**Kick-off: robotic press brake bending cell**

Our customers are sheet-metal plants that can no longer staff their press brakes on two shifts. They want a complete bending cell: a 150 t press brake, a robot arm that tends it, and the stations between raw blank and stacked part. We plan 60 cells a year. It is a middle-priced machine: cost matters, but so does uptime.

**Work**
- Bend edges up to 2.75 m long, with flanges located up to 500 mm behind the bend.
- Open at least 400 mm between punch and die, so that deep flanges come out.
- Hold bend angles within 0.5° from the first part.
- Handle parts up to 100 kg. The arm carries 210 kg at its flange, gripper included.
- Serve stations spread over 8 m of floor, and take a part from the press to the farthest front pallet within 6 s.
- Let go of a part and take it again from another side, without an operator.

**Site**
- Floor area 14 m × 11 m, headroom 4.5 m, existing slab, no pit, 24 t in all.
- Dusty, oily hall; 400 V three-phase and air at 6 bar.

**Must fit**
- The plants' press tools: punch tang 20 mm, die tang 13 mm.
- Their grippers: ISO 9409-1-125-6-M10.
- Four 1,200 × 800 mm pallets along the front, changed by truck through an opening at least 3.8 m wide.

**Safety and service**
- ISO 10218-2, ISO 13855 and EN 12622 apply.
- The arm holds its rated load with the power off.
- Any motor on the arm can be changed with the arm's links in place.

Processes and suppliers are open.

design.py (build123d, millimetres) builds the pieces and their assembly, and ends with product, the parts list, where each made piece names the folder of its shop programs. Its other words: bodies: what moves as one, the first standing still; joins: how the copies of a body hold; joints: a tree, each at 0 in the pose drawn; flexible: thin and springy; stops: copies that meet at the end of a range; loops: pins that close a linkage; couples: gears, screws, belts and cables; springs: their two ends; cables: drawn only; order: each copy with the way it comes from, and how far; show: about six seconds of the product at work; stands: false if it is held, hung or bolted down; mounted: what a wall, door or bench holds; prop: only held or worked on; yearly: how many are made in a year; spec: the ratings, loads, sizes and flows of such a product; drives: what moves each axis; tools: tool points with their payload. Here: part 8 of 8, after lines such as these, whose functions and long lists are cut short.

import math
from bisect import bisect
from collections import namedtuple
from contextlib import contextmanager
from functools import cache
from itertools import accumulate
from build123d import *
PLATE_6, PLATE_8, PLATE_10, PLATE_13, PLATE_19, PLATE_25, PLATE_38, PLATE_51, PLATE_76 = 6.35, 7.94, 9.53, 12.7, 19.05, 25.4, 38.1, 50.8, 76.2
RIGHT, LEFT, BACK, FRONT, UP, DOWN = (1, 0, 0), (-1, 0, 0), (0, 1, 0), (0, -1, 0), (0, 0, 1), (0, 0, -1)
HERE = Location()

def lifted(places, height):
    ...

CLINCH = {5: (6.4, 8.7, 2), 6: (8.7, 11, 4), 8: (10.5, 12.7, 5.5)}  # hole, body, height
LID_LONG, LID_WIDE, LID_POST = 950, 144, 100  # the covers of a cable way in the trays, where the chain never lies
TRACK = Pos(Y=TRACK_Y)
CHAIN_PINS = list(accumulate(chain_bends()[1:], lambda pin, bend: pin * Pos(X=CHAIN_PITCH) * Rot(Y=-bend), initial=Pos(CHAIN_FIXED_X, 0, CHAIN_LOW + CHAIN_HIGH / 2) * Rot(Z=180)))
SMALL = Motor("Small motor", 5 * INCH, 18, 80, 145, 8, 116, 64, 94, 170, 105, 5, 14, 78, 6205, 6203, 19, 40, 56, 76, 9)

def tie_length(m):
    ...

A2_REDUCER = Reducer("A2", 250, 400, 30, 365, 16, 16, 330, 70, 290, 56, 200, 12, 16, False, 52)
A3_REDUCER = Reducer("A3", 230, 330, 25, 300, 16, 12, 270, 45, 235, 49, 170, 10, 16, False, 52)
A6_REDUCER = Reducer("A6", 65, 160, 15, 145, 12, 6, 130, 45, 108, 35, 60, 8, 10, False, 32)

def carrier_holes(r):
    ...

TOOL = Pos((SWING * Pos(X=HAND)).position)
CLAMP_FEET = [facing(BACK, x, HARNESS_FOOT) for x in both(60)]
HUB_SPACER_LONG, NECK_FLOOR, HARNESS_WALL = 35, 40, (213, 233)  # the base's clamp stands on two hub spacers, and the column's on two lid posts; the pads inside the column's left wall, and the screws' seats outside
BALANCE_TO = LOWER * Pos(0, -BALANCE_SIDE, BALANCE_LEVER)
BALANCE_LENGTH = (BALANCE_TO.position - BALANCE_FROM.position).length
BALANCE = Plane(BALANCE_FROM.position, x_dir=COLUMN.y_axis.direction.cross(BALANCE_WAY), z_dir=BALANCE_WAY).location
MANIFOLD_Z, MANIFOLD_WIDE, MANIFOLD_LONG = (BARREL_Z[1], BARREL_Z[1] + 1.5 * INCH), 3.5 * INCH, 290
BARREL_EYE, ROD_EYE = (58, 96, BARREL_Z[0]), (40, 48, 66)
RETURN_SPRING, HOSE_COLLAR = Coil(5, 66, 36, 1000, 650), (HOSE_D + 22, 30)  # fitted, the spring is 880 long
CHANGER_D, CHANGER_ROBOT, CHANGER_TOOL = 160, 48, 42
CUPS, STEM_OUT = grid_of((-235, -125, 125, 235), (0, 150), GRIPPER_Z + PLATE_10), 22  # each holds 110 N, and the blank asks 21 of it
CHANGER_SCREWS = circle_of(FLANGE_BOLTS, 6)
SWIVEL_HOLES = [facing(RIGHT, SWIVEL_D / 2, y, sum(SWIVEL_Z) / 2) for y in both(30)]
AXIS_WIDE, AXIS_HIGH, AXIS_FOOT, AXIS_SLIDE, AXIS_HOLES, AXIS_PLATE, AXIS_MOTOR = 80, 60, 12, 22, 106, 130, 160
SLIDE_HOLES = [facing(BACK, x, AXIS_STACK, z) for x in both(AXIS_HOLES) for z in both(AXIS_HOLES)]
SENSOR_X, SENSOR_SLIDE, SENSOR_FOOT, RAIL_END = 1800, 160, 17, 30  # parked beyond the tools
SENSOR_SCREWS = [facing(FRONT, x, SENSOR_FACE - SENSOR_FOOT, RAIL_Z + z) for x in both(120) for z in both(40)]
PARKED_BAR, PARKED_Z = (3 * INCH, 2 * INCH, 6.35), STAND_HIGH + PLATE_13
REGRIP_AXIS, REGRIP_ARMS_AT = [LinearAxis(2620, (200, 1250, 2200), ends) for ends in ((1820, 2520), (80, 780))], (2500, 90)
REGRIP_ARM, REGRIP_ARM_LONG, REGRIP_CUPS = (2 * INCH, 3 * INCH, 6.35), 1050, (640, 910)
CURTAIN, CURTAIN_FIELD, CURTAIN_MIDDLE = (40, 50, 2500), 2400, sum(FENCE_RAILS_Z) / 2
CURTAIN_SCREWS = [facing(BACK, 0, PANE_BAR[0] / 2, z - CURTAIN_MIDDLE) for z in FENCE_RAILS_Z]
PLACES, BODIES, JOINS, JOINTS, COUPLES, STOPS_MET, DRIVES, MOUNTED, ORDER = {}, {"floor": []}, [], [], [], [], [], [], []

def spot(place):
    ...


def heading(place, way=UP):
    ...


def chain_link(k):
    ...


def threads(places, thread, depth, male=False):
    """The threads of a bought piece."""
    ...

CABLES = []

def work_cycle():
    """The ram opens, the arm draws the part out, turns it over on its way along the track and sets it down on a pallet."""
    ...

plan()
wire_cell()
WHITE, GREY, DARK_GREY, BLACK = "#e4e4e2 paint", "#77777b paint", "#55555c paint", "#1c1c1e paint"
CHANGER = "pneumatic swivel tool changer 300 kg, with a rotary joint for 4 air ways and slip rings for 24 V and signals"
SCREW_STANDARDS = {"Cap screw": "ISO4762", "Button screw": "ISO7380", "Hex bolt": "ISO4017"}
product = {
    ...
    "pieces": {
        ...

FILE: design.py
        "Buffer": {"bought": "cellular buffer 63 x 120, M10", "finish": "#c8202c plastic", "material": "TPU", "grams": 260, "threads": threads(HERE, 10, 12, True)},
        "End hood": {"folder": "end_hood", "material": "steel DC01", "finish": GREY},
        "Base": {"folder": "base", "material": "ductile iron", "finish": BLACK},
        "A1 reducer case": {"bought": "hollow cycloidal reducer 53:1 with main bearings, seals and oil plugs", "finish": BLACK, "material": "steel", "grams": 32000},
        "A1 reducer carrier": {"bought": "hollow cycloidal reducer 53:1 with main bearings, seals and oil plugs", "finish": "steel", "material": "steel", "grams": 44000},
        "A1 reducer input": {"bought": "hollow cycloidal reducer 53:1 with main bearings, seals and oil plugs", "finish": "steel", "material": "steel"},
        "A1 gear": {"folder": "a1_gear", "material": "alloy steel 42CrMo4", "finish": "steel"},
        "Column": {"folder": "column", "material": "ductile iron", "finish": WHITE},
        "Cable tube": {"folder": "cable_tube", "material": "aluminium 6061-T6", "finish": "aluminium"},
        "A1 pinion": {"folder": "a1_pinion", "material": "alloy steel 42CrMo4", "finish": "steel"},
        "Hose holder": {"bought": "dress pack holder for two hoses 56", "finish": "black plastic", "material": "PA6-GF30"},
        "Harness clamp": {"bought": "split cable clamp 80 with a rubber insert for 1 x 26, 4 x 14 to 18 and 4 x 5 to 9", "finish": "black plastic", "material": "PA6-GF30", "grams": 220, "threads": threads(CLAMP_FEET, 6, 12)},
        "A2 reducer case": {"bought": "cycloidal reducer 250:1 with main bearings, seals and oil plugs", "finish": WHITE, "material": "steel", "grams": 20000},
        "A2 reducer carrier": {"bought": "cycloidal reducer 250:1 with main bearings, seals and oil plugs", "finish": "steel", "material": "steel", "grams": 36000, "threads": threads(carrier_holes(A2_REDUCER), A2_REDUCER.out_thread, 2.5 * A2_REDUCER.out_thread)},
        "A2 reducer input": {"bought": "cycloidal reducer 250:1 with main bearings, seals and oil plugs", "finish": "steel", "material": "steel"},
        "Lower arm": {"folder": "lower_arm", "material": "ductile iron", "finish": WHITE},
        "Balancer barrel": {"folder": "balancer_barrel", "material": "structural steel S355", "finish": BLACK},
        "Barrel eye": {"folder": "barrel_eye", "material": "structural steel S355", "finish": BLACK},
        "Pin bush": {"bought": "maintenance-free wound PTFE bush 40 x 46 x 50 with lip seals, 140 MPa swinging", "finish": "#3a3a30 plastic", "material": "phenolic laminate", "grams": 40},
        "Balancer rod": {"folder": "balancer_rod", "material": "alloy steel 42CrMo4", "finish": "chrome"},
        "Balancer piston seal": {"bought": "piston seal 64 x 53 x 4.2 with O-ring", "finish": "black rubber", "material": "TPU", "grams": 5},
        "Barrel O-ring": {"bought": "O-ring 66.3 x 2.62", "finish": "black rubber", "material": "rubber NBR", "grams": 2},
        "Balancer manifold": {"folder": "balancer_manifold", "material": "structural steel S355", "finish": BLACK},
        "Balancer seal": {"bought": "rod seal 32 x 44 x 8", "finish": "black rubber", "material": "TPU", "grams": 7},
        "Accumulator": {"bought": "diaphragm accumulator 1 l, 210 bar, stud M18 x 1.5 with captive seal (ISO 9974-2)", "finish": BLACK, "material": "steel", "grams": 3600, "threads": threads(HERE, 18, 12, True)},
        "Pressure gauge": {"bought": "pressure gauge 63, 250 bar, stud M14 x 1.5 with captive seal (ISO 9974-2)", "finish": "steel", "material": "steel", "grams": 200, "threads": threads(HERE, 14, 10, True)},
        "Bellows": {"bought": "rod bellows 32 x 84", "finish": "black rubber", "material": "rubber NBR", "grams": 220},
        "Stud M20x50": {"bought": "ROD M20x50"},
        "Rod eye": {"folder": "rod_eye", "material": "structural steel S355", "finish": BLACK},
        "Column pin": {"folder": "column_pin", "material": "alloy steel 42CrMo4", "finish": "steel"},
        "Pin cap": {"folder": "pin_cap", "material": "mild steel S235", "finish": WHITE},
        "Lever pin": {"folder": "lever_pin", "material": "alloy steel 42CrMo4", "finish": "steel"},
        "Pin lock": {"folder": "pin_lock", "material": "mild steel S235", "finish": WHITE},
        "Arm housing": {"folder": "arm_housing", "material": "aluminium A356", "finish": WHITE},
        "A3 reducer case": {"bought": "cycloidal reducer 230:1 with main bearings, seals and oil plugs", "finish": WHITE, "material": "steel", "grams": 15000},
        "A3 reducer carrier": {"bought": "cycloidal reducer 230:1 with main bearings, seals and oil plugs", "finish": "steel", "material": "steel", "grams": 27000, "threads": threads(carrier_holes(A3_REDUCER), A3_REDUCER.out_thread, 2.5 * A3_REDUCER.out_thread)},
        "A3 reducer input": {"bought": "cycloidal reducer 230:1 with main bearings, seals and oil plugs", "finish": "steel", "material": "steel"},
        "Arm extension": {"folder": "arm_extension", "material": "aluminium 6061-T6", "finish": WHITE},
        "Wrist fork": {"folder": "wrist_fork", "material": "aluminium A356", "finish": WHITE},
        "Bearing 6006 inner ring": {"bought": "ball bearing 6006", "finish": "steel", "material": "steel", "grams": 41},
        "Bearing 6006 outer ring": {"bought": "ball bearing 6006", "finish": "steel", "material": "steel", "grams": 75},
        "A4 reducer case": {"bought": "hollow cycloidal reducer 91:1 with main bearings, seals and oil plugs", "finish": WHITE, "material": "steel", "grams": 6000},
        "A4 reducer carrier": {"bought": "hollow cycloidal reducer 91:1 with main bearings, seals and oil plugs", "finish": "steel", "material": "steel", "grams": 9000},
        "A4 reducer input": {"bought": "hollow cycloidal reducer 91:1 with main bearings, seals and oil plugs", "finish": "steel", "material": "steel"},
        "Gear case": {"folder": "gear_case", "material": "aluminium 6061-T6", "finish": WHITE},
        "Hose clamp": {"bought": "dress pack clamp band 236", "finish": "black plastic", "material": "PA6", "grams": 300},
        "Hose guide": {"bought": "dress pack return unit for a hose of 56: bracket with guide bush, two collars and compression spring {0} x {1}, {2} coils, {3} free, for {4} of stroke".format(*RETURN_SPRING), "finish": BLACK, "material": "steel", "grams": 1250},
        "A5 tube": {"folder": "a5_tube", "material": "alloy steel 42CrMo4", "finish": "steel"},
        "Bearing 6806 inner ring": {"bought": "ball bearing 6806", "finish": "steel", "material": "steel", "grams": 9},
        "Bearing 6806 outer ring": {"bought": "ball bearing 6806", "finish": "steel", "material": "steel", "grams": 17},
        "A4 gear": {"folder": "a4_gear", "material": "alloy steel 42CrMo4", "finish": "steel"},
        "Bearing 6004 inner ring": {"bought": "ball bearing 6004-2RS, sealed", "finish": "steel", "material": "steel", "grams": 24},
        "Bearing 6004 outer ring": {"bought": "ball bearing 6004-2RS, sealed", "finish": "steel", "material": "steel", "grams": 45},
        "A4 pinion shaft": {"folder": "a4_pinion_shaft", "material": "alloy steel 42CrMo4", "finish": "steel"},
        "A5 gear": {"folder": "a5_gear", "material": "alloy steel 42CrMo4", "finish": "steel"},
        "A5 pinion shaft": {"folder": "a5_pinion_shaft", "material": "alloy steel 42CrMo4", "finish": "steel"},
        "A6 shaft": {"folder": "a6_shaft", "material": "alloy steel 42CrMo4", "finish": "steel"},
        "A6 gear": {"folder": "a6_gear", "material": "alloy steel 42CrMo4", "finish": "steel"},
        "A6 pinion shaft": {"folder": "a6_pinion_shaft", "material": "alloy steel 42CrMo4", "finish": "steel"},
        "Bearing 6203 inner ring": {"bought": "BEARING 6203"},
        "Bearing 6203 outer ring": {"bought": "BEARING 6203"},
        "Bearing plate": {"folder": "bearing_plate", "material": "aluminium 6061-T6", "finish": WHITE},
        "Shaft coupling": {"folder": "shaft_coupling", "material": "alloy steel 42CrMo4", "finish": "steel"},
        "Hollow bevel gear": {"bought": "hardened mitre gear, module 2, 30 teeth, bore 28", "finish": "steel", "material": "steel", "grams": 190},
        "Bevel gear": {"bought": "hardened mitre gear, module 2, 30 teeth, bore 18", "finish": "steel", "material": "steel", "grams": 250},
        "Neck cap": {"folder": "neck_cap", "material": "aluminium 6061-T6", "finish": WHITE},
        "Bearing 6202 inner ring": {"bought": "BEARING 6202"},
        "Bearing 6202 outer ring": {"bought": "BEARING 6202"},
        "Swing housing": {"folder": "swing_housing", "material": "aluminium A356", "finish": WHITE},
        "Bearing 6013 inner ring": {"bought": "ball bearing 6013-2RS, sealed", "finish": "steel", "material": "steel", "grams": 154},
        "Bearing 6013 outer ring": {"bought": "ball bearing 6013-2RS, sealed", "finish": "steel", "material": "steel", "grams": 286},
        "A6 reducer case": {"bought": "cycloidal reducer 65:1 with main bearings, seals and oil plugs", "finish": WHITE, "material": "steel"},
        "A6 reducer carrier": {"bought": "cycloidal reducer 65:1 with main bearings, seals and oil plugs", "finish": "steel", "material": "steel", "threads": threads(carrier_holes(A6_REDUCER), A6_REDUCER.out_thread, 2.5 * A6_REDUCER.out_thread)},
        "A6 reducer input": {"bought": "cycloidal reducer 65:1 with main bearings, seals and oil plugs", "finish": "steel", "material": "steel"},
        "Tool flange": {"folder": "tool_flange", "material": "steel C45", "finish": "steel"},
        "Bevel sleeve": {"folder": "bevel_sleeve", "material": "steel C45", "finish": "steel"},
        "Cross shaft": {"folder": "cross_shaft", "material": "alloy steel 42CrMo4", "finish": "steel"},
        "Pulley": {"bought": "timing pulley HTD 5M, 36 teeth", "finish": "steel", "material": "steel", "grams": 360},
        "A5 reducer case": {"bought": "cycloidal reducer 91:1 with main bearings, seals and oil plugs", "finish": WHITE, "material": "steel"},
        "A5 reducer carrier": {"bought": "cycloidal reducer 91:1 with main bearings, seals and oil plugs", "finish": "steel", "material": "steel"},
        "A5 reducer input": {"bought": "cycloidal reducer 91:1 with main bearings, seals and oil plugs", "finish": "steel", "material": "steel"},
        "A5 belt": {"bought": "high-power timing belt HTD 740-5M-15", "finish": "black rubber", "material": "rubber", "grams": 45},
        "Belt idler": {"bought": "eccentric tension roller 40 with rim, throw 5, M8", "finish": "steel", "material": "steel", "grams": 190},
        "Wrist cover": {"folder": "wrist_cover", "material": "aluminium 5052-H32", "finish": WHITE},
        "A6 belt": {"bought": "high-power timing belt HTD 610-5M-15", "finish": "black rubber", "material": "rubber", "grams": 37},
        "Drive shaft": {"folder": "drive_shaft", "material": "steel C45", "finish": "steel"},
        "Small motor flange": {"folder": "small_motor_flange", "material": "aluminium 6061-T6", "finish": BLACK},
        "Small motor seal": {"bought": "lip seal 23 x 40 x 7", "finish": "black rubber", "material": "rubber NBR", "grams": 9},
        "Small motor shaft": {"folder": "small_motor_shaft", "material": "steel C45", "finish": "steel"},
        "Small motor rotor": {"bought": "frameless servomotor 400 V 2.5 kW 9 Nm", "finish": "steel", "material": "steel", "grams": 1100},
        "Bearing 6205 inner ring": {"bought": "BEARING 6205"},
        "Bearing 6205 outer ring": {"bought": "BEARING 6205"},
        "Small motor housing": {"folder": "small_motor_housing", "material": "aluminium 6063-T6", "finish": BLACK},
        "Small motor stator": {"bought": "frameless servomotor 400 V 2.5 kW 9 Nm", "finish": "copper", "material": "steel", "grams": 3400},
        "Small motor shield": {"folder": "small_motor_shield", "material": "aluminium 6061-T6", "finish": BLACK},
        "Small motor brake": {"bought": "spring-applied brake 24 V 11 Nm", "finish": "blackened steel", "material": "steel", "grams": 900},
        "Small motor brake disc": {"bought": "spring-applied brake 24 V 11 Nm", "finish": "steel", "material": "steel", "grams": 130},
        "Small motor cap": {"folder": "small_motor_cap", "material": "aluminium 6061-T6", "finish": BLACK},
        "Small motor tie screw": {"bought": "motor tie screw M5 x 200", "finish": "blackened steel", "material": "steel", "threads": threads(HERE, SMALL.tie, tie_length(SMALL), True)},
        "Valve box floor": {"folder": "valve_box_floor", "material": "steel DC01", "finish": GREY},
        "Clinch nut M5": {"bought": "CLINCH M5"},
        "Valve terminal": {"bought": "pneumatic valve terminal 24 V with fieldbus", "finish": "aluminium", "material": "aluminium", "grams": 1900},
        "Valve box lid": {"folder": "valve_box_lid", "material": "steel DC01", "finish": GREY},
        "Hose grommet": {"bought": "grommet 66 for a hose of 56", "finish": "black rubber", "material": "rubber EPDM", "grams": 20},
        "Hub spacer": {"bought": "hexagon spacer M6 x 35", "finish": "zinc steel", "material": "steel", "threads": threads(HERE, 6, 12) + threads(Pos(Z=-HUB_SPACER_LONG), 6, 9, True)},
        "Shoulder cover": {"folder": "shoulder_cover", "material": "steel DC01", "finish": WHITE},
        "Elbow cover": {"folder": "elbow_cover", "material": "steel DC01", "finish": WHITE},
        "Arm box floor": {"folder": "arm_box_floor", "material": "steel DC01", "finish": WHITE},
        "Arm box lid": {"folder": "arm_box_lid", "material": "steel DC01", "finish": WHITE},
        "Arm box side": {"folder": "arm_box_side", "material": "steel DC01", "finish": WHITE},
        "Connector box": {"folder": "connector_box", "material": "steel DC01", "finish": BLACK},
        "Connector lid": {"folder": "connector_lid", "material": "steel DC01", "finish": BLACK},
        "Cable grommet": {"bought": "grommet 40 x 32", "finish": "black rubber", "material": "rubber EPDM", "grams": 9},
        "Heavy plug": {"bought": "keyed heavy-duty connector 32B, 500 V 35 A", "finish": "#a9abae paint", "material": "aluminium", "grams": 650},
        "Board spacer": {"bought": "hexagon spacer M3 x 10", "finish": "brass", "material": "brass", "threads": threads(HERE, 3, 6) + threads(Pos(Z=-10), 3, 4.5, True)},
        "Resolver board": {"folder": "resolver_board", "material": "FR4", "finish": "#1d6b3a plastic"},
        "Connector hood": {"folder": "connector_hood", "material": "steel DC01", "finish": WHITE},
        "Dowel": {"bought": "ISO2338 10x20"},
        "Changer head": {"bought": CHANGER, "finish": "aluminium", "material": "aluminium", "grams": 3400},
        "Swivel ring": {"bought": CHANGER, "finish": "#3a3a3e paint", "material": "aluminium", "grams": 1300, "threads": threads(SWIVEL_HOLES, 6, 13)},
        "Torque arm": {"folder": "torque_arm", "material": "mild steel S235", "finish": "zinc steel"},
        "Changer plate": {"bought": CHANGER, "finish": "aluminium", "material": "aluminium", "grams": 2200, "threads": threads(lifted(CHANGER_SCREWS, CHANGER_TOOL), 10, 20)},
        "Gripper plate": {"folder": "gripper_plate", "material": "aluminium 6061-T6", "finish": "aluminium"},
        "Gripper cup": {"bought": "bellows suction cup 55 on a sprung stem, M16", "finish": "black rubber", "material": "rubber NBR", "grams": 130, "threads": threads(HERE, 16, PLATE_10 + STEM_OUT, True)},
        "Nut M16": {"bought": "ISO4032 M16"},
        "Ejector": {"bought": "compact vacuum ejector with suction and blow-off solenoid valves 24 V, check valve and vacuum switch", "finish": "#2a62c8 plastic", "material": "aluminium", "grams": 300},
        "Blank": {"bought": "steel blank 750 x 500 x 2", "finish": "steel", "material": "steel", "grams": 5900, "prop": True},
        "Rack plate": {"folder": "rack_plate", "material": "mild steel S235", "finish": GREY},
        "Rack post": {"folder": "rack_post", "material": "mild steel S235", "finish": GREY},
        "Rack leg": {"folder": "rack_leg", "material": "mild steel S235", "finish": GREY},
        "Shelf": {"folder": "shelf", "material": "mild steel S235", "finish": GREY},
        "Stored tool": {"bought": "press brake die V32, 250 long", "finish": "steel", "material": "steel", "prop": True},
        "Floor duct": {"folder": "floor_duct", "material": "mild steel S235", "finish": "#a9abae paint"},
        "Stand cheek": {"folder": "stand_cheek", "material": "mild steel S235", "finish": GREY},
        "Stand front": {"folder": "stand_front", "material": "mild steel S235", "finish": GREY},
        "Stand saddle": {"folder": "stand_saddle", "material": "mild steel S235", "finish": GREY},
        "Long gripper bar": {"folder": "long_gripper_bar", "material": "aluminium 6063-T6", "finish": "aluminium"},
        "Dock plate": {"folder": "dock_plate", "material": "aluminium 6061-T6", "finish": "aluminium"},
        "Long gripper cup": {"bought": "bellows suction cup 105 on a sprung stem, M16", "finish": "#c8202c plastic", "material": "rubber NBR", "grams": 260, "threads": threads(HERE, 16, PARKED_BAR[0] + STEM_OUT, True)},

        "Short gripper bar": {"folder": "short_gripper_bar", "material": "aluminium 6063-T6", "finish": "aluminium"},
        "Short gripper cup": {"bought": "bellows suction cup 65 on a sprung stem, M16", "finish": "#c8202c plastic", "material": "rubber NBR", "grams": 150, "threads": threads(HERE, 16, PARKED_BAR[0] + STEM_OUT, True)},
        "Regrip plinth": {"folder": "regrip_plinth", "material": "mild steel S235", "finish": GREY},
        "Regrip side": {"folder": "regrip_side", "material": "mild steel S235", "finish": GREY},
        "Regrip face": {"folder": "regrip_face", "material": "mild steel S235", "finish": GREY},
        "Lower regrip axis body": {"bought": "ball screw axis with braked servomotor 400 V 750 W, stroke 700 at the foot", "finish": "aluminium", "material": "aluminium", "grams": 34000},
        "Lower regrip axis slide": {"bought": "ball screw axis with braked servomotor 400 V 750 W, stroke 700 at the foot", "finish": "aluminium", "material": "aluminium", "grams": 1600, "threads": threads(SLIDE_HOLES, 8, AXIS_SLIDE)},
        "Regrip arm": {"folder": "regrip_arm", "material": "mild steel S235", "finish": GREY},
        "Regrip cup": {"bought": "bellows suction cup 120 on a sprung stem, M16", "finish": "#3f9ad8 plastic", "material": "rubber NBR", "grams": 320, "threads": threads(HERE, 16, REGRIP_ARM[0] + STEM_OUT, True)},
        "Upper regrip axis body": {"bought": "ball screw axis with braked servomotor 400 V 750 W, stroke 700 at the head", "finish": "aluminium", "material": "aluminium", "grams": 34000},
        "Upper regrip axis slide": {"bought": "ball screw axis with braked servomotor 400 V 750 W, stroke 700 at the head", "finish": "aluminium", "material": "aluminium", "grams": 1600, "threads": threads(SLIDE_HOLES, 8, AXIS_SLIDE)},
        "Table foot": {"folder": "table_foot", "material": "mild steel S235", "finish": GREY},
        "Table leg": {"folder": "table_leg", "material": "mild steel S235", "finish": GREY},
        "Table plate": {"folder": "table_plate", "material": "mild steel S235", "finish": "#a9abae paint"},
        "Table fence": {"folder": "table_fence", "material": "mild steel S235", "finish": BLACK},
        "Fence plate": {"folder": "fence_plate", "material": "mild steel S235", "finish": GREY},
        "Fence post": {"folder": "fence_post", "material": "mild steel S235", "finish": GREY},
        "Fence rail": {"folder": "fence_rail", "material": "mild steel S235", "finish": GREY},
        "Mullion": {"folder": "mullion", "material": "mild steel S235", "finish": GREY},
        "Fence pane": {"folder": "fence_pane", "material": "PC", "finish": "clear"},
        "Fence cleat": {"folder": "fence_cleat", "material": "mild steel S235", "finish": GREY},
        "Light curtain": {"bought": f"safety light curtain 24 V, type 4, sender or receiver: field {CURTAIN_FIELD}, resolution 30, range 10 m, 20 ms", "finish": "#e8c020 paint", "material": "aluminium", "grams": 4200,
                          "threads": threads(CURTAIN_SCREWS, 6, 9)},
        "Hinge post": {"folder": "hinge_post", "material": "mild steel S235", "finish": GREY},
        "Lock post": {"folder": "lock_post", "material": "mild steel S235", "finish": GREY},
        "Lintel": {"folder": "lintel", "material": "mild steel S235", "finish": GREY},
        "Door stop": {"folder": "door_stop", "material": "mild steel S235", "finish": GREY},
        "Hinge stile": {"folder": "hinge_stile", "material": "mild steel S235", "finish": GREY},
        "Lock stile": {"folder": "lock_stile", "material": "mild steel S235", "finish": GREY},
        "Door rail": {"folder": "door_rail", "material": "mild steel S235", "finish": GREY},
        "Door pane": {"folder": "door_pane", "material": "PC", "finish": "clear"},
        "Hinge fixed leaf": {"bought": "guard door hinge 100 x 80 with stop", "finish": BLACK, "material": "zinc", "grams": 370},
        "Hinge moving leaf": {"bought": "guard door hinge 100 x 80 with stop", "finish": BLACK, "material": "zinc", "grams": 220},
        "Door lock": {"bought": "magnetic guard lock with two safety contacts and escape release, 24 V", "finish": "#55555c plastic", "material": "PA6-GF30", "grams": 600},
        "Door handle": {"bought": "magnetic guard lock with two safety contacts and escape release, 24 V", "finish": "#55555c plastic", "material": "PA6-GF30", "grams": 500},
        "Stop button": {"bought": "emergency stop button, two contacts 24 V", "finish": "#d8202c plastic", "material": "PA6", "grams": 70, "threads": threads(HERE, 20, 25, True)},
        "Pallet": {"bought": "steel pallet 1200 x 800", "finish": GREY, "material": "steel", "grams": 42000, "prop": True},
        "Blank stack": {"bought": "stack of steel blanks", "finish": "#b4b6b2 paint", "material": "steel", "grams": 190000, "prop": True},
        "Part stack": {"bought": "stack of bent angles", "finish": "steel", "material": "steel", "grams": 60000, "prop": True},
        "Strip stack": {"bought": "stack of bent channels", "finish": "blackened steel", "material": "steel", "grams": 90000, "prop": True},
        "Drain plug": {"bought": "taper plug DIN 906 M14 x 1.5 with sealant", "finish": "zinc steel", "material": "steel", "grams": 8, "threads": threads(HERE, 14, 8, True)},
        "Return stub": {"folder": "return_stub", "material": "mild steel S235", "finish": DARK_GREY},
        "Tank cover": {"bought": "tank cleaning cover 270 with NBR gasket", "finish": "aluminium", "material": "aluminium", "grams": 1900},
        "Level glass": {"bought": "oil level glass, 127 between bolts", "finish": "clear", "material": "PA6", "grams": 90},
        "Banjo bolt": {"bought": "banjo bolt M12 x 36 with seals, for a level glass", "finish": "zinc steel", "material": "steel", "grams": 35, "threads": threads(HERE, 12, 36, True)},
        "Guide pad": {"folder": "guide_pad", "material": "structural steel S355", "finish": DARK_GREY},
        "Cylinder strap": {"folder": "cylinder_strap", "material": "structural steel S355", "finish": DARK_GREY},
        "Scale bow": {"folder": "scale_bow", "material": "mild steel S235", "finish": DARK_GREY},
        "Piston guide ring": {"bought": "bronze-filled PTFE guide tape 15 x 1.5, cut for a bore of 178", "finish": "#6b4a2b plastic", "material": "PTFE", "grams": 38, "flexible": True},
        "Rod guide ring": {"bought": "bronze-filled PTFE guide tape 15 x 1.5, cut for a rod of 160", "finish": "#6b4a2b plastic", "material": "PTFE", "grams": 35, "flexible": True},
        "Rod wiper": {"bought": "rod wiper 160 x 172 x 7", "finish": "black rubber", "material": "TPU", "grams": 25},
        "Rod seat": {"bought": "axial spherical plain bearing GX 50, 50 x 130 x 42", "finish": "steel", "material": "steel", "grams": 3100},
        "Ball washer": {"bought": "spherical washer and seat DIN 6319 for M24", "finish": "blackened steel", "material": "steel", "grams": 95},
        "Sensor slide": {"bought": "toothed belt axis with braked servomotor 48 V 100 W, stroke 3440", "finish": "aluminium", "material": "aluminium", "grams": 700, "threads": threads(lifted(SENSOR_SCREWS, -SENSOR_FOOT), 8, 15)},
        "Rear hinge stile": {"folder": "rear_hinge_stile", "material": "mild steel S235", "finish": WHITE},
        "Rear lock stile": {"folder": "rear_lock_stile", "material": "mild steel S235", "finish": WHITE},
        "Rear door rail": {"folder": "rear_door_rail", "material": "mild steel S235", "finish": WHITE},
        "Rear post": {"folder": "rear_post", "material": "mild steel S235", "finish": DARK_GREY},
        "Short track pad": {"folder": "short_track_pad", "material": "structural steel S355", "finish": GREY},
        "Long track pad": {"folder": "long_track_pad", "material": "structural steel S355", "finish": GREY},
        "Guideway dowel": {"bought": "ISO2338 12x40"},
        "Limit cam": {"folder": "limit_cam", "material": "mild steel S235", "finish": "zinc steel"},
        "Track sensor": {"bought": "inductive safety sensor 24 V, two channels, range 15", "finish": "#d8b020 plastic", "material": "PBT-GF30", "grams": 220},
        "End fence": {"folder": "end_fence", "material": "mild steel S235", "finish": BLACK},
        "Shelf lip": {"folder": "shelf_lip", "material": "mild steel S235", "finish": GREY},
        "Parking block": {"folder": "parking_block", "material": "aluminium 6061-T6", "finish": "aluminium"},
        "Locating pin": {"bought": "hardened locating pin 12 x 62 with taper nose, M10", "finish": "steel", "material": "steel", "grams": 58, "threads": threads(HERE, 10, 12, True)},
        "Gap pane": {"folder": "gap_pane", "material": "PC", "finish": "clear"},
        "Pane screw": {"bought": "glazing screw M6 x 18 with captive sealing washer 18", "finish": "blackened steel", "material": "steel", "grams": 8, "threads": threads(HERE, 6, 18, True)},
        "Stator screw": {"bought": "set screw with dog point M8 x 12, ISO 4028", "finish": "blackened steel", "material": "steel", "grams": 3, "threads": threads(Pos(Z=12), 8, 8, True)},
        "Large motor retainer": {"folder": "large_motor_retainer", "material": "galvanised steel DX51D", "finish": "zinc steel"},
        "Small motor retainer": {"folder": "small_motor_retainer", "material": "galvanised steel DX51D", "finish": "zinc steel"},
        "Balancer guide ring": {"bought": "bronze-filled PTFE guide tape 10 x 1.5, cut for a bore of 64", "finish": "#6b4a2b plastic", "material": "PTFE", "grams": 9, "flexible": True},
        "Rod bush": {"bought": "PTFE-lined plain bush 32 x 36 x 30", "finish": "bronze", "material": "bronze", "grams": 50},
        "Pressure switch": {"bought": "pressure switch 100 bar 24 V, stud M14 x 1.5 with captive seal (ISO 9974-2)", "finish": "blackened steel", "material": "steel", "grams": 90, "threads": threads(HERE, 14, 10, True)},
        "Fill valve": {"bought": "filling and bleeding coupling 400 bar, stud M18 x 1.5 with captive seal (ISO 9974-2)", "finish": "blackened steel", "material": "steel", "grams": 70, "threads": threads(HERE, 18, 8, True)},
        "Shaft seal": {"bought": "lip seal 20 x 35 x 7", "finish": "black rubber", "material": "rubber NBR", "grams": 7},
        "Neck washer": {"folder": "neck_washer", "material": "steel DC01", "finish": "steel"},
        "Bevel spacer": {"folder": "bevel_spacer", "material": "steel C45", "finish": "steel"},
        "Tube spacer": {"folder": "tube_spacer", "material": "steel C45", "finish": "steel"},
        "Flange dowel": {"bought": "ISO2338 6x16"},
        "Tube seal": {"bought": "lip seal 4 x 5 x 1/2 inch", "finish": "black rubber", "material": "rubber NBR", "grams": 80},
        "Motor terminals": {"bought": "shrouded plug terminal block 690 V 41 A with earth bar, cable clamps and a screened signal half", "finish": "#8a8c90 plastic", "material": "PA6-GF30 V0", "grams": 650},
        "Clinch nut M8": {"bought": "self-clinching nut M8, for sheet from 2.3", "finish": "zinc steel", "material": "steel", "grams": 3, "threads": [{"male": False, "d": 8, "pitch": 1.25, "from": [0, 0, -0.9], "to": [0, 0, CLINCH[8][2]]}]},
        "Elbow stop post": {"folder": "elbow_stop_post", "material": "steel C45", "finish": "zinc steel"},
        "Drag stop": {"folder": "drag_stop", "material": "alloy steel 42CrMo4", "finish": "steel"},
        "Drag track": {"folder": "drag_track", "material": "structural steel S355", "finish": "zinc steel"},
        "Drag cover": {"folder": "drag_cover", "material": "structural steel S355", "finish": BLACK},
        "Drag buffer": {"bought": "polyurethane pad 50 x 16 x 10", "finish": "black rubber", "material": "TPU", "grams": 10},
        "Elbow stop sleeve": {"folder": "elbow_stop_sleeve", "material": "structural steel S355", "finish": "zinc steel"},
        "Wrist buffer": {"folder": "wrist_buffer", "material": "structural steel S355", "finish": "zinc steel"},
        "Buffer cap": {"folder": "buffer_cap", "material": "structural steel S355", "finish": "zinc steel"},
        "Side hatch": {"folder": "side_hatch", "material": "steel DC01", "finish": WHITE},
        "Guard handle": {"folder": "guard_handle", "material": "aluminium 6061-T6", "finish": DARK_GREY},
        "Hatch grip": {"bought": "recessed grip 60 x 130, press-in", "finish": "#a8a8ac plastic", "material": "ABS", "grams": 45},
        "Stand foot": {"folder": "stand_foot", "material": "mild steel S235", "finish": GREY},
        "Door switch": {"bought": "inductive door switch 24 V, two channels, side-sensing, range 30", "finish": "#a8a8ac plastic", "material": "PBT-GF30", "grams": 190},
        "Floor bar": {"folder": "floor_bar", "material": "mild steel S235", "finish": GREY},
        "Lid post": {"bought": "hexagon spacer M6 x 100, male and female", "finish": "zinc steel", "material": "steel", "grams": 65, "threads": threads(HERE, 6, 12) + threads(Pos(Z=-LID_POST), 6, 9, True)},
        "Tray lid": {"folder": "tray_lid", "material": "galvanised steel DX51D", "finish": "zinc steel"},
        "Cylinder hanger": {"folder": "cylinder_hanger", "material": "structural steel S355", "finish": DARK_GREY},
        "Port O-ring": {"bought": "O-ring 34.5 x 3.53, 90 Shore A", "finish": "black rubber", "material": "rubber NBR", "grams": 1.5},
        "Guide shim": {"folder": "guide_shim", "material": "structural steel S355", "finish": "steel"},
        "Punch catch": {"bought": "press brake punch R1, 250 long, with sprung push-button safety catch", "finish": "steel", "material": "steel", "grams": 90},
        "Shoulder buffer": {"folder": "shoulder_buffer", "material": "structural steel S355", "finish": "zinc steel"},
        "Cross shaft seal": {"bought": "lip seal 25 x 37 x 7", "finish": "black rubber", "material": "rubber NBR", "grams": 7},
        "Swing seal": {"bought": "lip seal 65 x 90 x 10", "finish": "black rubber", "material": "rubber NBR", "grams": 42},
        "Shaft spacer": {"folder": "shaft_spacer", "material": "steel C45", "finish": "steel"},
        "Wave spring": {"bought": "wave spring for a bearing seat of 35, 4 high free, 100 N at 2", "finish": "blackened steel", "material": "spring steel", "grams": 1, "flexible": True},
        "Guard arm": {"folder": "guard_arm", "material": "mild steel S235", "finish": DARK_GREY},
        "Guard stile": {"folder": "guard_stile", "material": "mild steel S235", "finish": WHITE},
        "Pane strip": {"folder": "pane_strip", "material": "mild steel S235", "finish": WHITE},
        "Escape release": {"bought": "push-pad escape release for a guard lock", "finish": "#77777b plastic", "material": "PA6-GF30", "grams": 450},
        "Switch flag": {"folder": "switch_flag", "material": "mild steel S235", "finish": GREY},
        "Base washer": {"bought": "ISO7089 M24"},
        **{name: {"bought": name.replace(kind, standard)} for name in PLACES for kind, standard in SCREW_STANDARDS.items() if name.startswith(kind)},
    },
    "bodies": BODIES,
    "joins": JOINS,
    "joints": JOINTS,
    "stops": STOPS_MET,
    "loops": [{"between": ["balancer rod", "lower arm"], "at": spot(BALANCE_TO), "axis": heading(BALANCE_TO, BACK)},
              {"between": [chain_link(len(CHAIN_PINS) - 2), "carriage"], "at": spot(TRACK * CHAIN_PINS[-1]), "axis": BACK}],
    "couples": COUPLES,
    "drives": DRIVES,
    "springs": [{"copy": "Bellows-1", "from": ["balancer barrel", spot(BALANCE * Pos(Z=MANIFOLD_Z[1]))], "to": ["balancer rod", spot(BALANCE * Pos(Z=BALANCE_LENGTH - ROD_EYE[2]))]}],
    # Supply: 400 V three-phase, 63 A, from the controller cabinet, which holds the servo amplifiers, the pump's contactor and the safety relay; 24 V, 20 A, for brakes,
    #   valves and sensors; air at 6 bar. All arrive at the junction boxes on the track and on the press.
    # Track, A1, A2, A3: an amplifier of 64 A peak each; A4, A5, A6: 20 A each. Each motor's cable (4 x 4 or 4 x 1.5, with a pair for the brake's 24 V output) runs through the
    #   energy chain, the middle plug and the hollow A1; those of A3 to A6 go as one harness through the arm box to the motor terminals in the valve box.
    #   Every lead through A1 is torsion cable for 180 degrees a metre each way.
    # Resolvers: screened cables to the resolver board at the base, which takes 24 V and sends the angles through the right plug; the track's goes straight to its amplifier.
    # Valve terminal, tool changer, ejector and vacuum switch: 24 V, fieldbus and air in the blue hybrid line, through the left plug to the valve terminal and from there to the changer's swivel ring.
    # Pump: contactor, 32 A, 4 x 6. Valve blocks: two 24 V outputs of 3 A. Glass scales, laser guard and angle sensor: screened cables to the press control's inputs. Status lights: 24 V.
    # Gauge, regrip and angle sensor axes (the last at 48 V): an amplifier of 6 A each, one hybrid cable each for power, brake and encoder.
    # Four stop buttons, three door locks, the door switch and the light curtain: white cables to both channels of the safety relay, which stops the axes, takes the torque off all amplifiers, drops
    #   the brakes and shuts the ram's valves. It is reset by hand from outside, so pallets are changed while all stands still. The safety board's monitored zones keep arm and work off the fence.
    # Track sensor: through the energy chain to the safety board. Counterbalance's pressure switch: to the right plug; under 100 bar it stops the arm.
    # Fuses, breakers and the mains switch are in the cabinet; the resolver board has its own 1 A fuse. Press frame, track, carriage and valve box each have an earth screw, and the arm's links
    #   are earthed through their motors' cables.
    # Oil: suction and return hose between tank and pump; pump to both valve blocks and both tool clamps; tank to the prefill valves, both ways; a steel pipe from each block to its
    #   rod side. Each regrip ejector has an air hose and a 24 V lead for its two valves and its switch from the press's junction box. Hose ends, tees and clips are left out
    "cables": CABLES,
    "tools": [{"on": "Tool flange-1", "at": spot(TOOL), "payload_kg": 210}],
    "order": ORDER,
    "show": work_cycle(),
    "spec": {"grams": 19500000, "volts": 400},
    "stands": False,
    "mounted": MOUNTED,
}
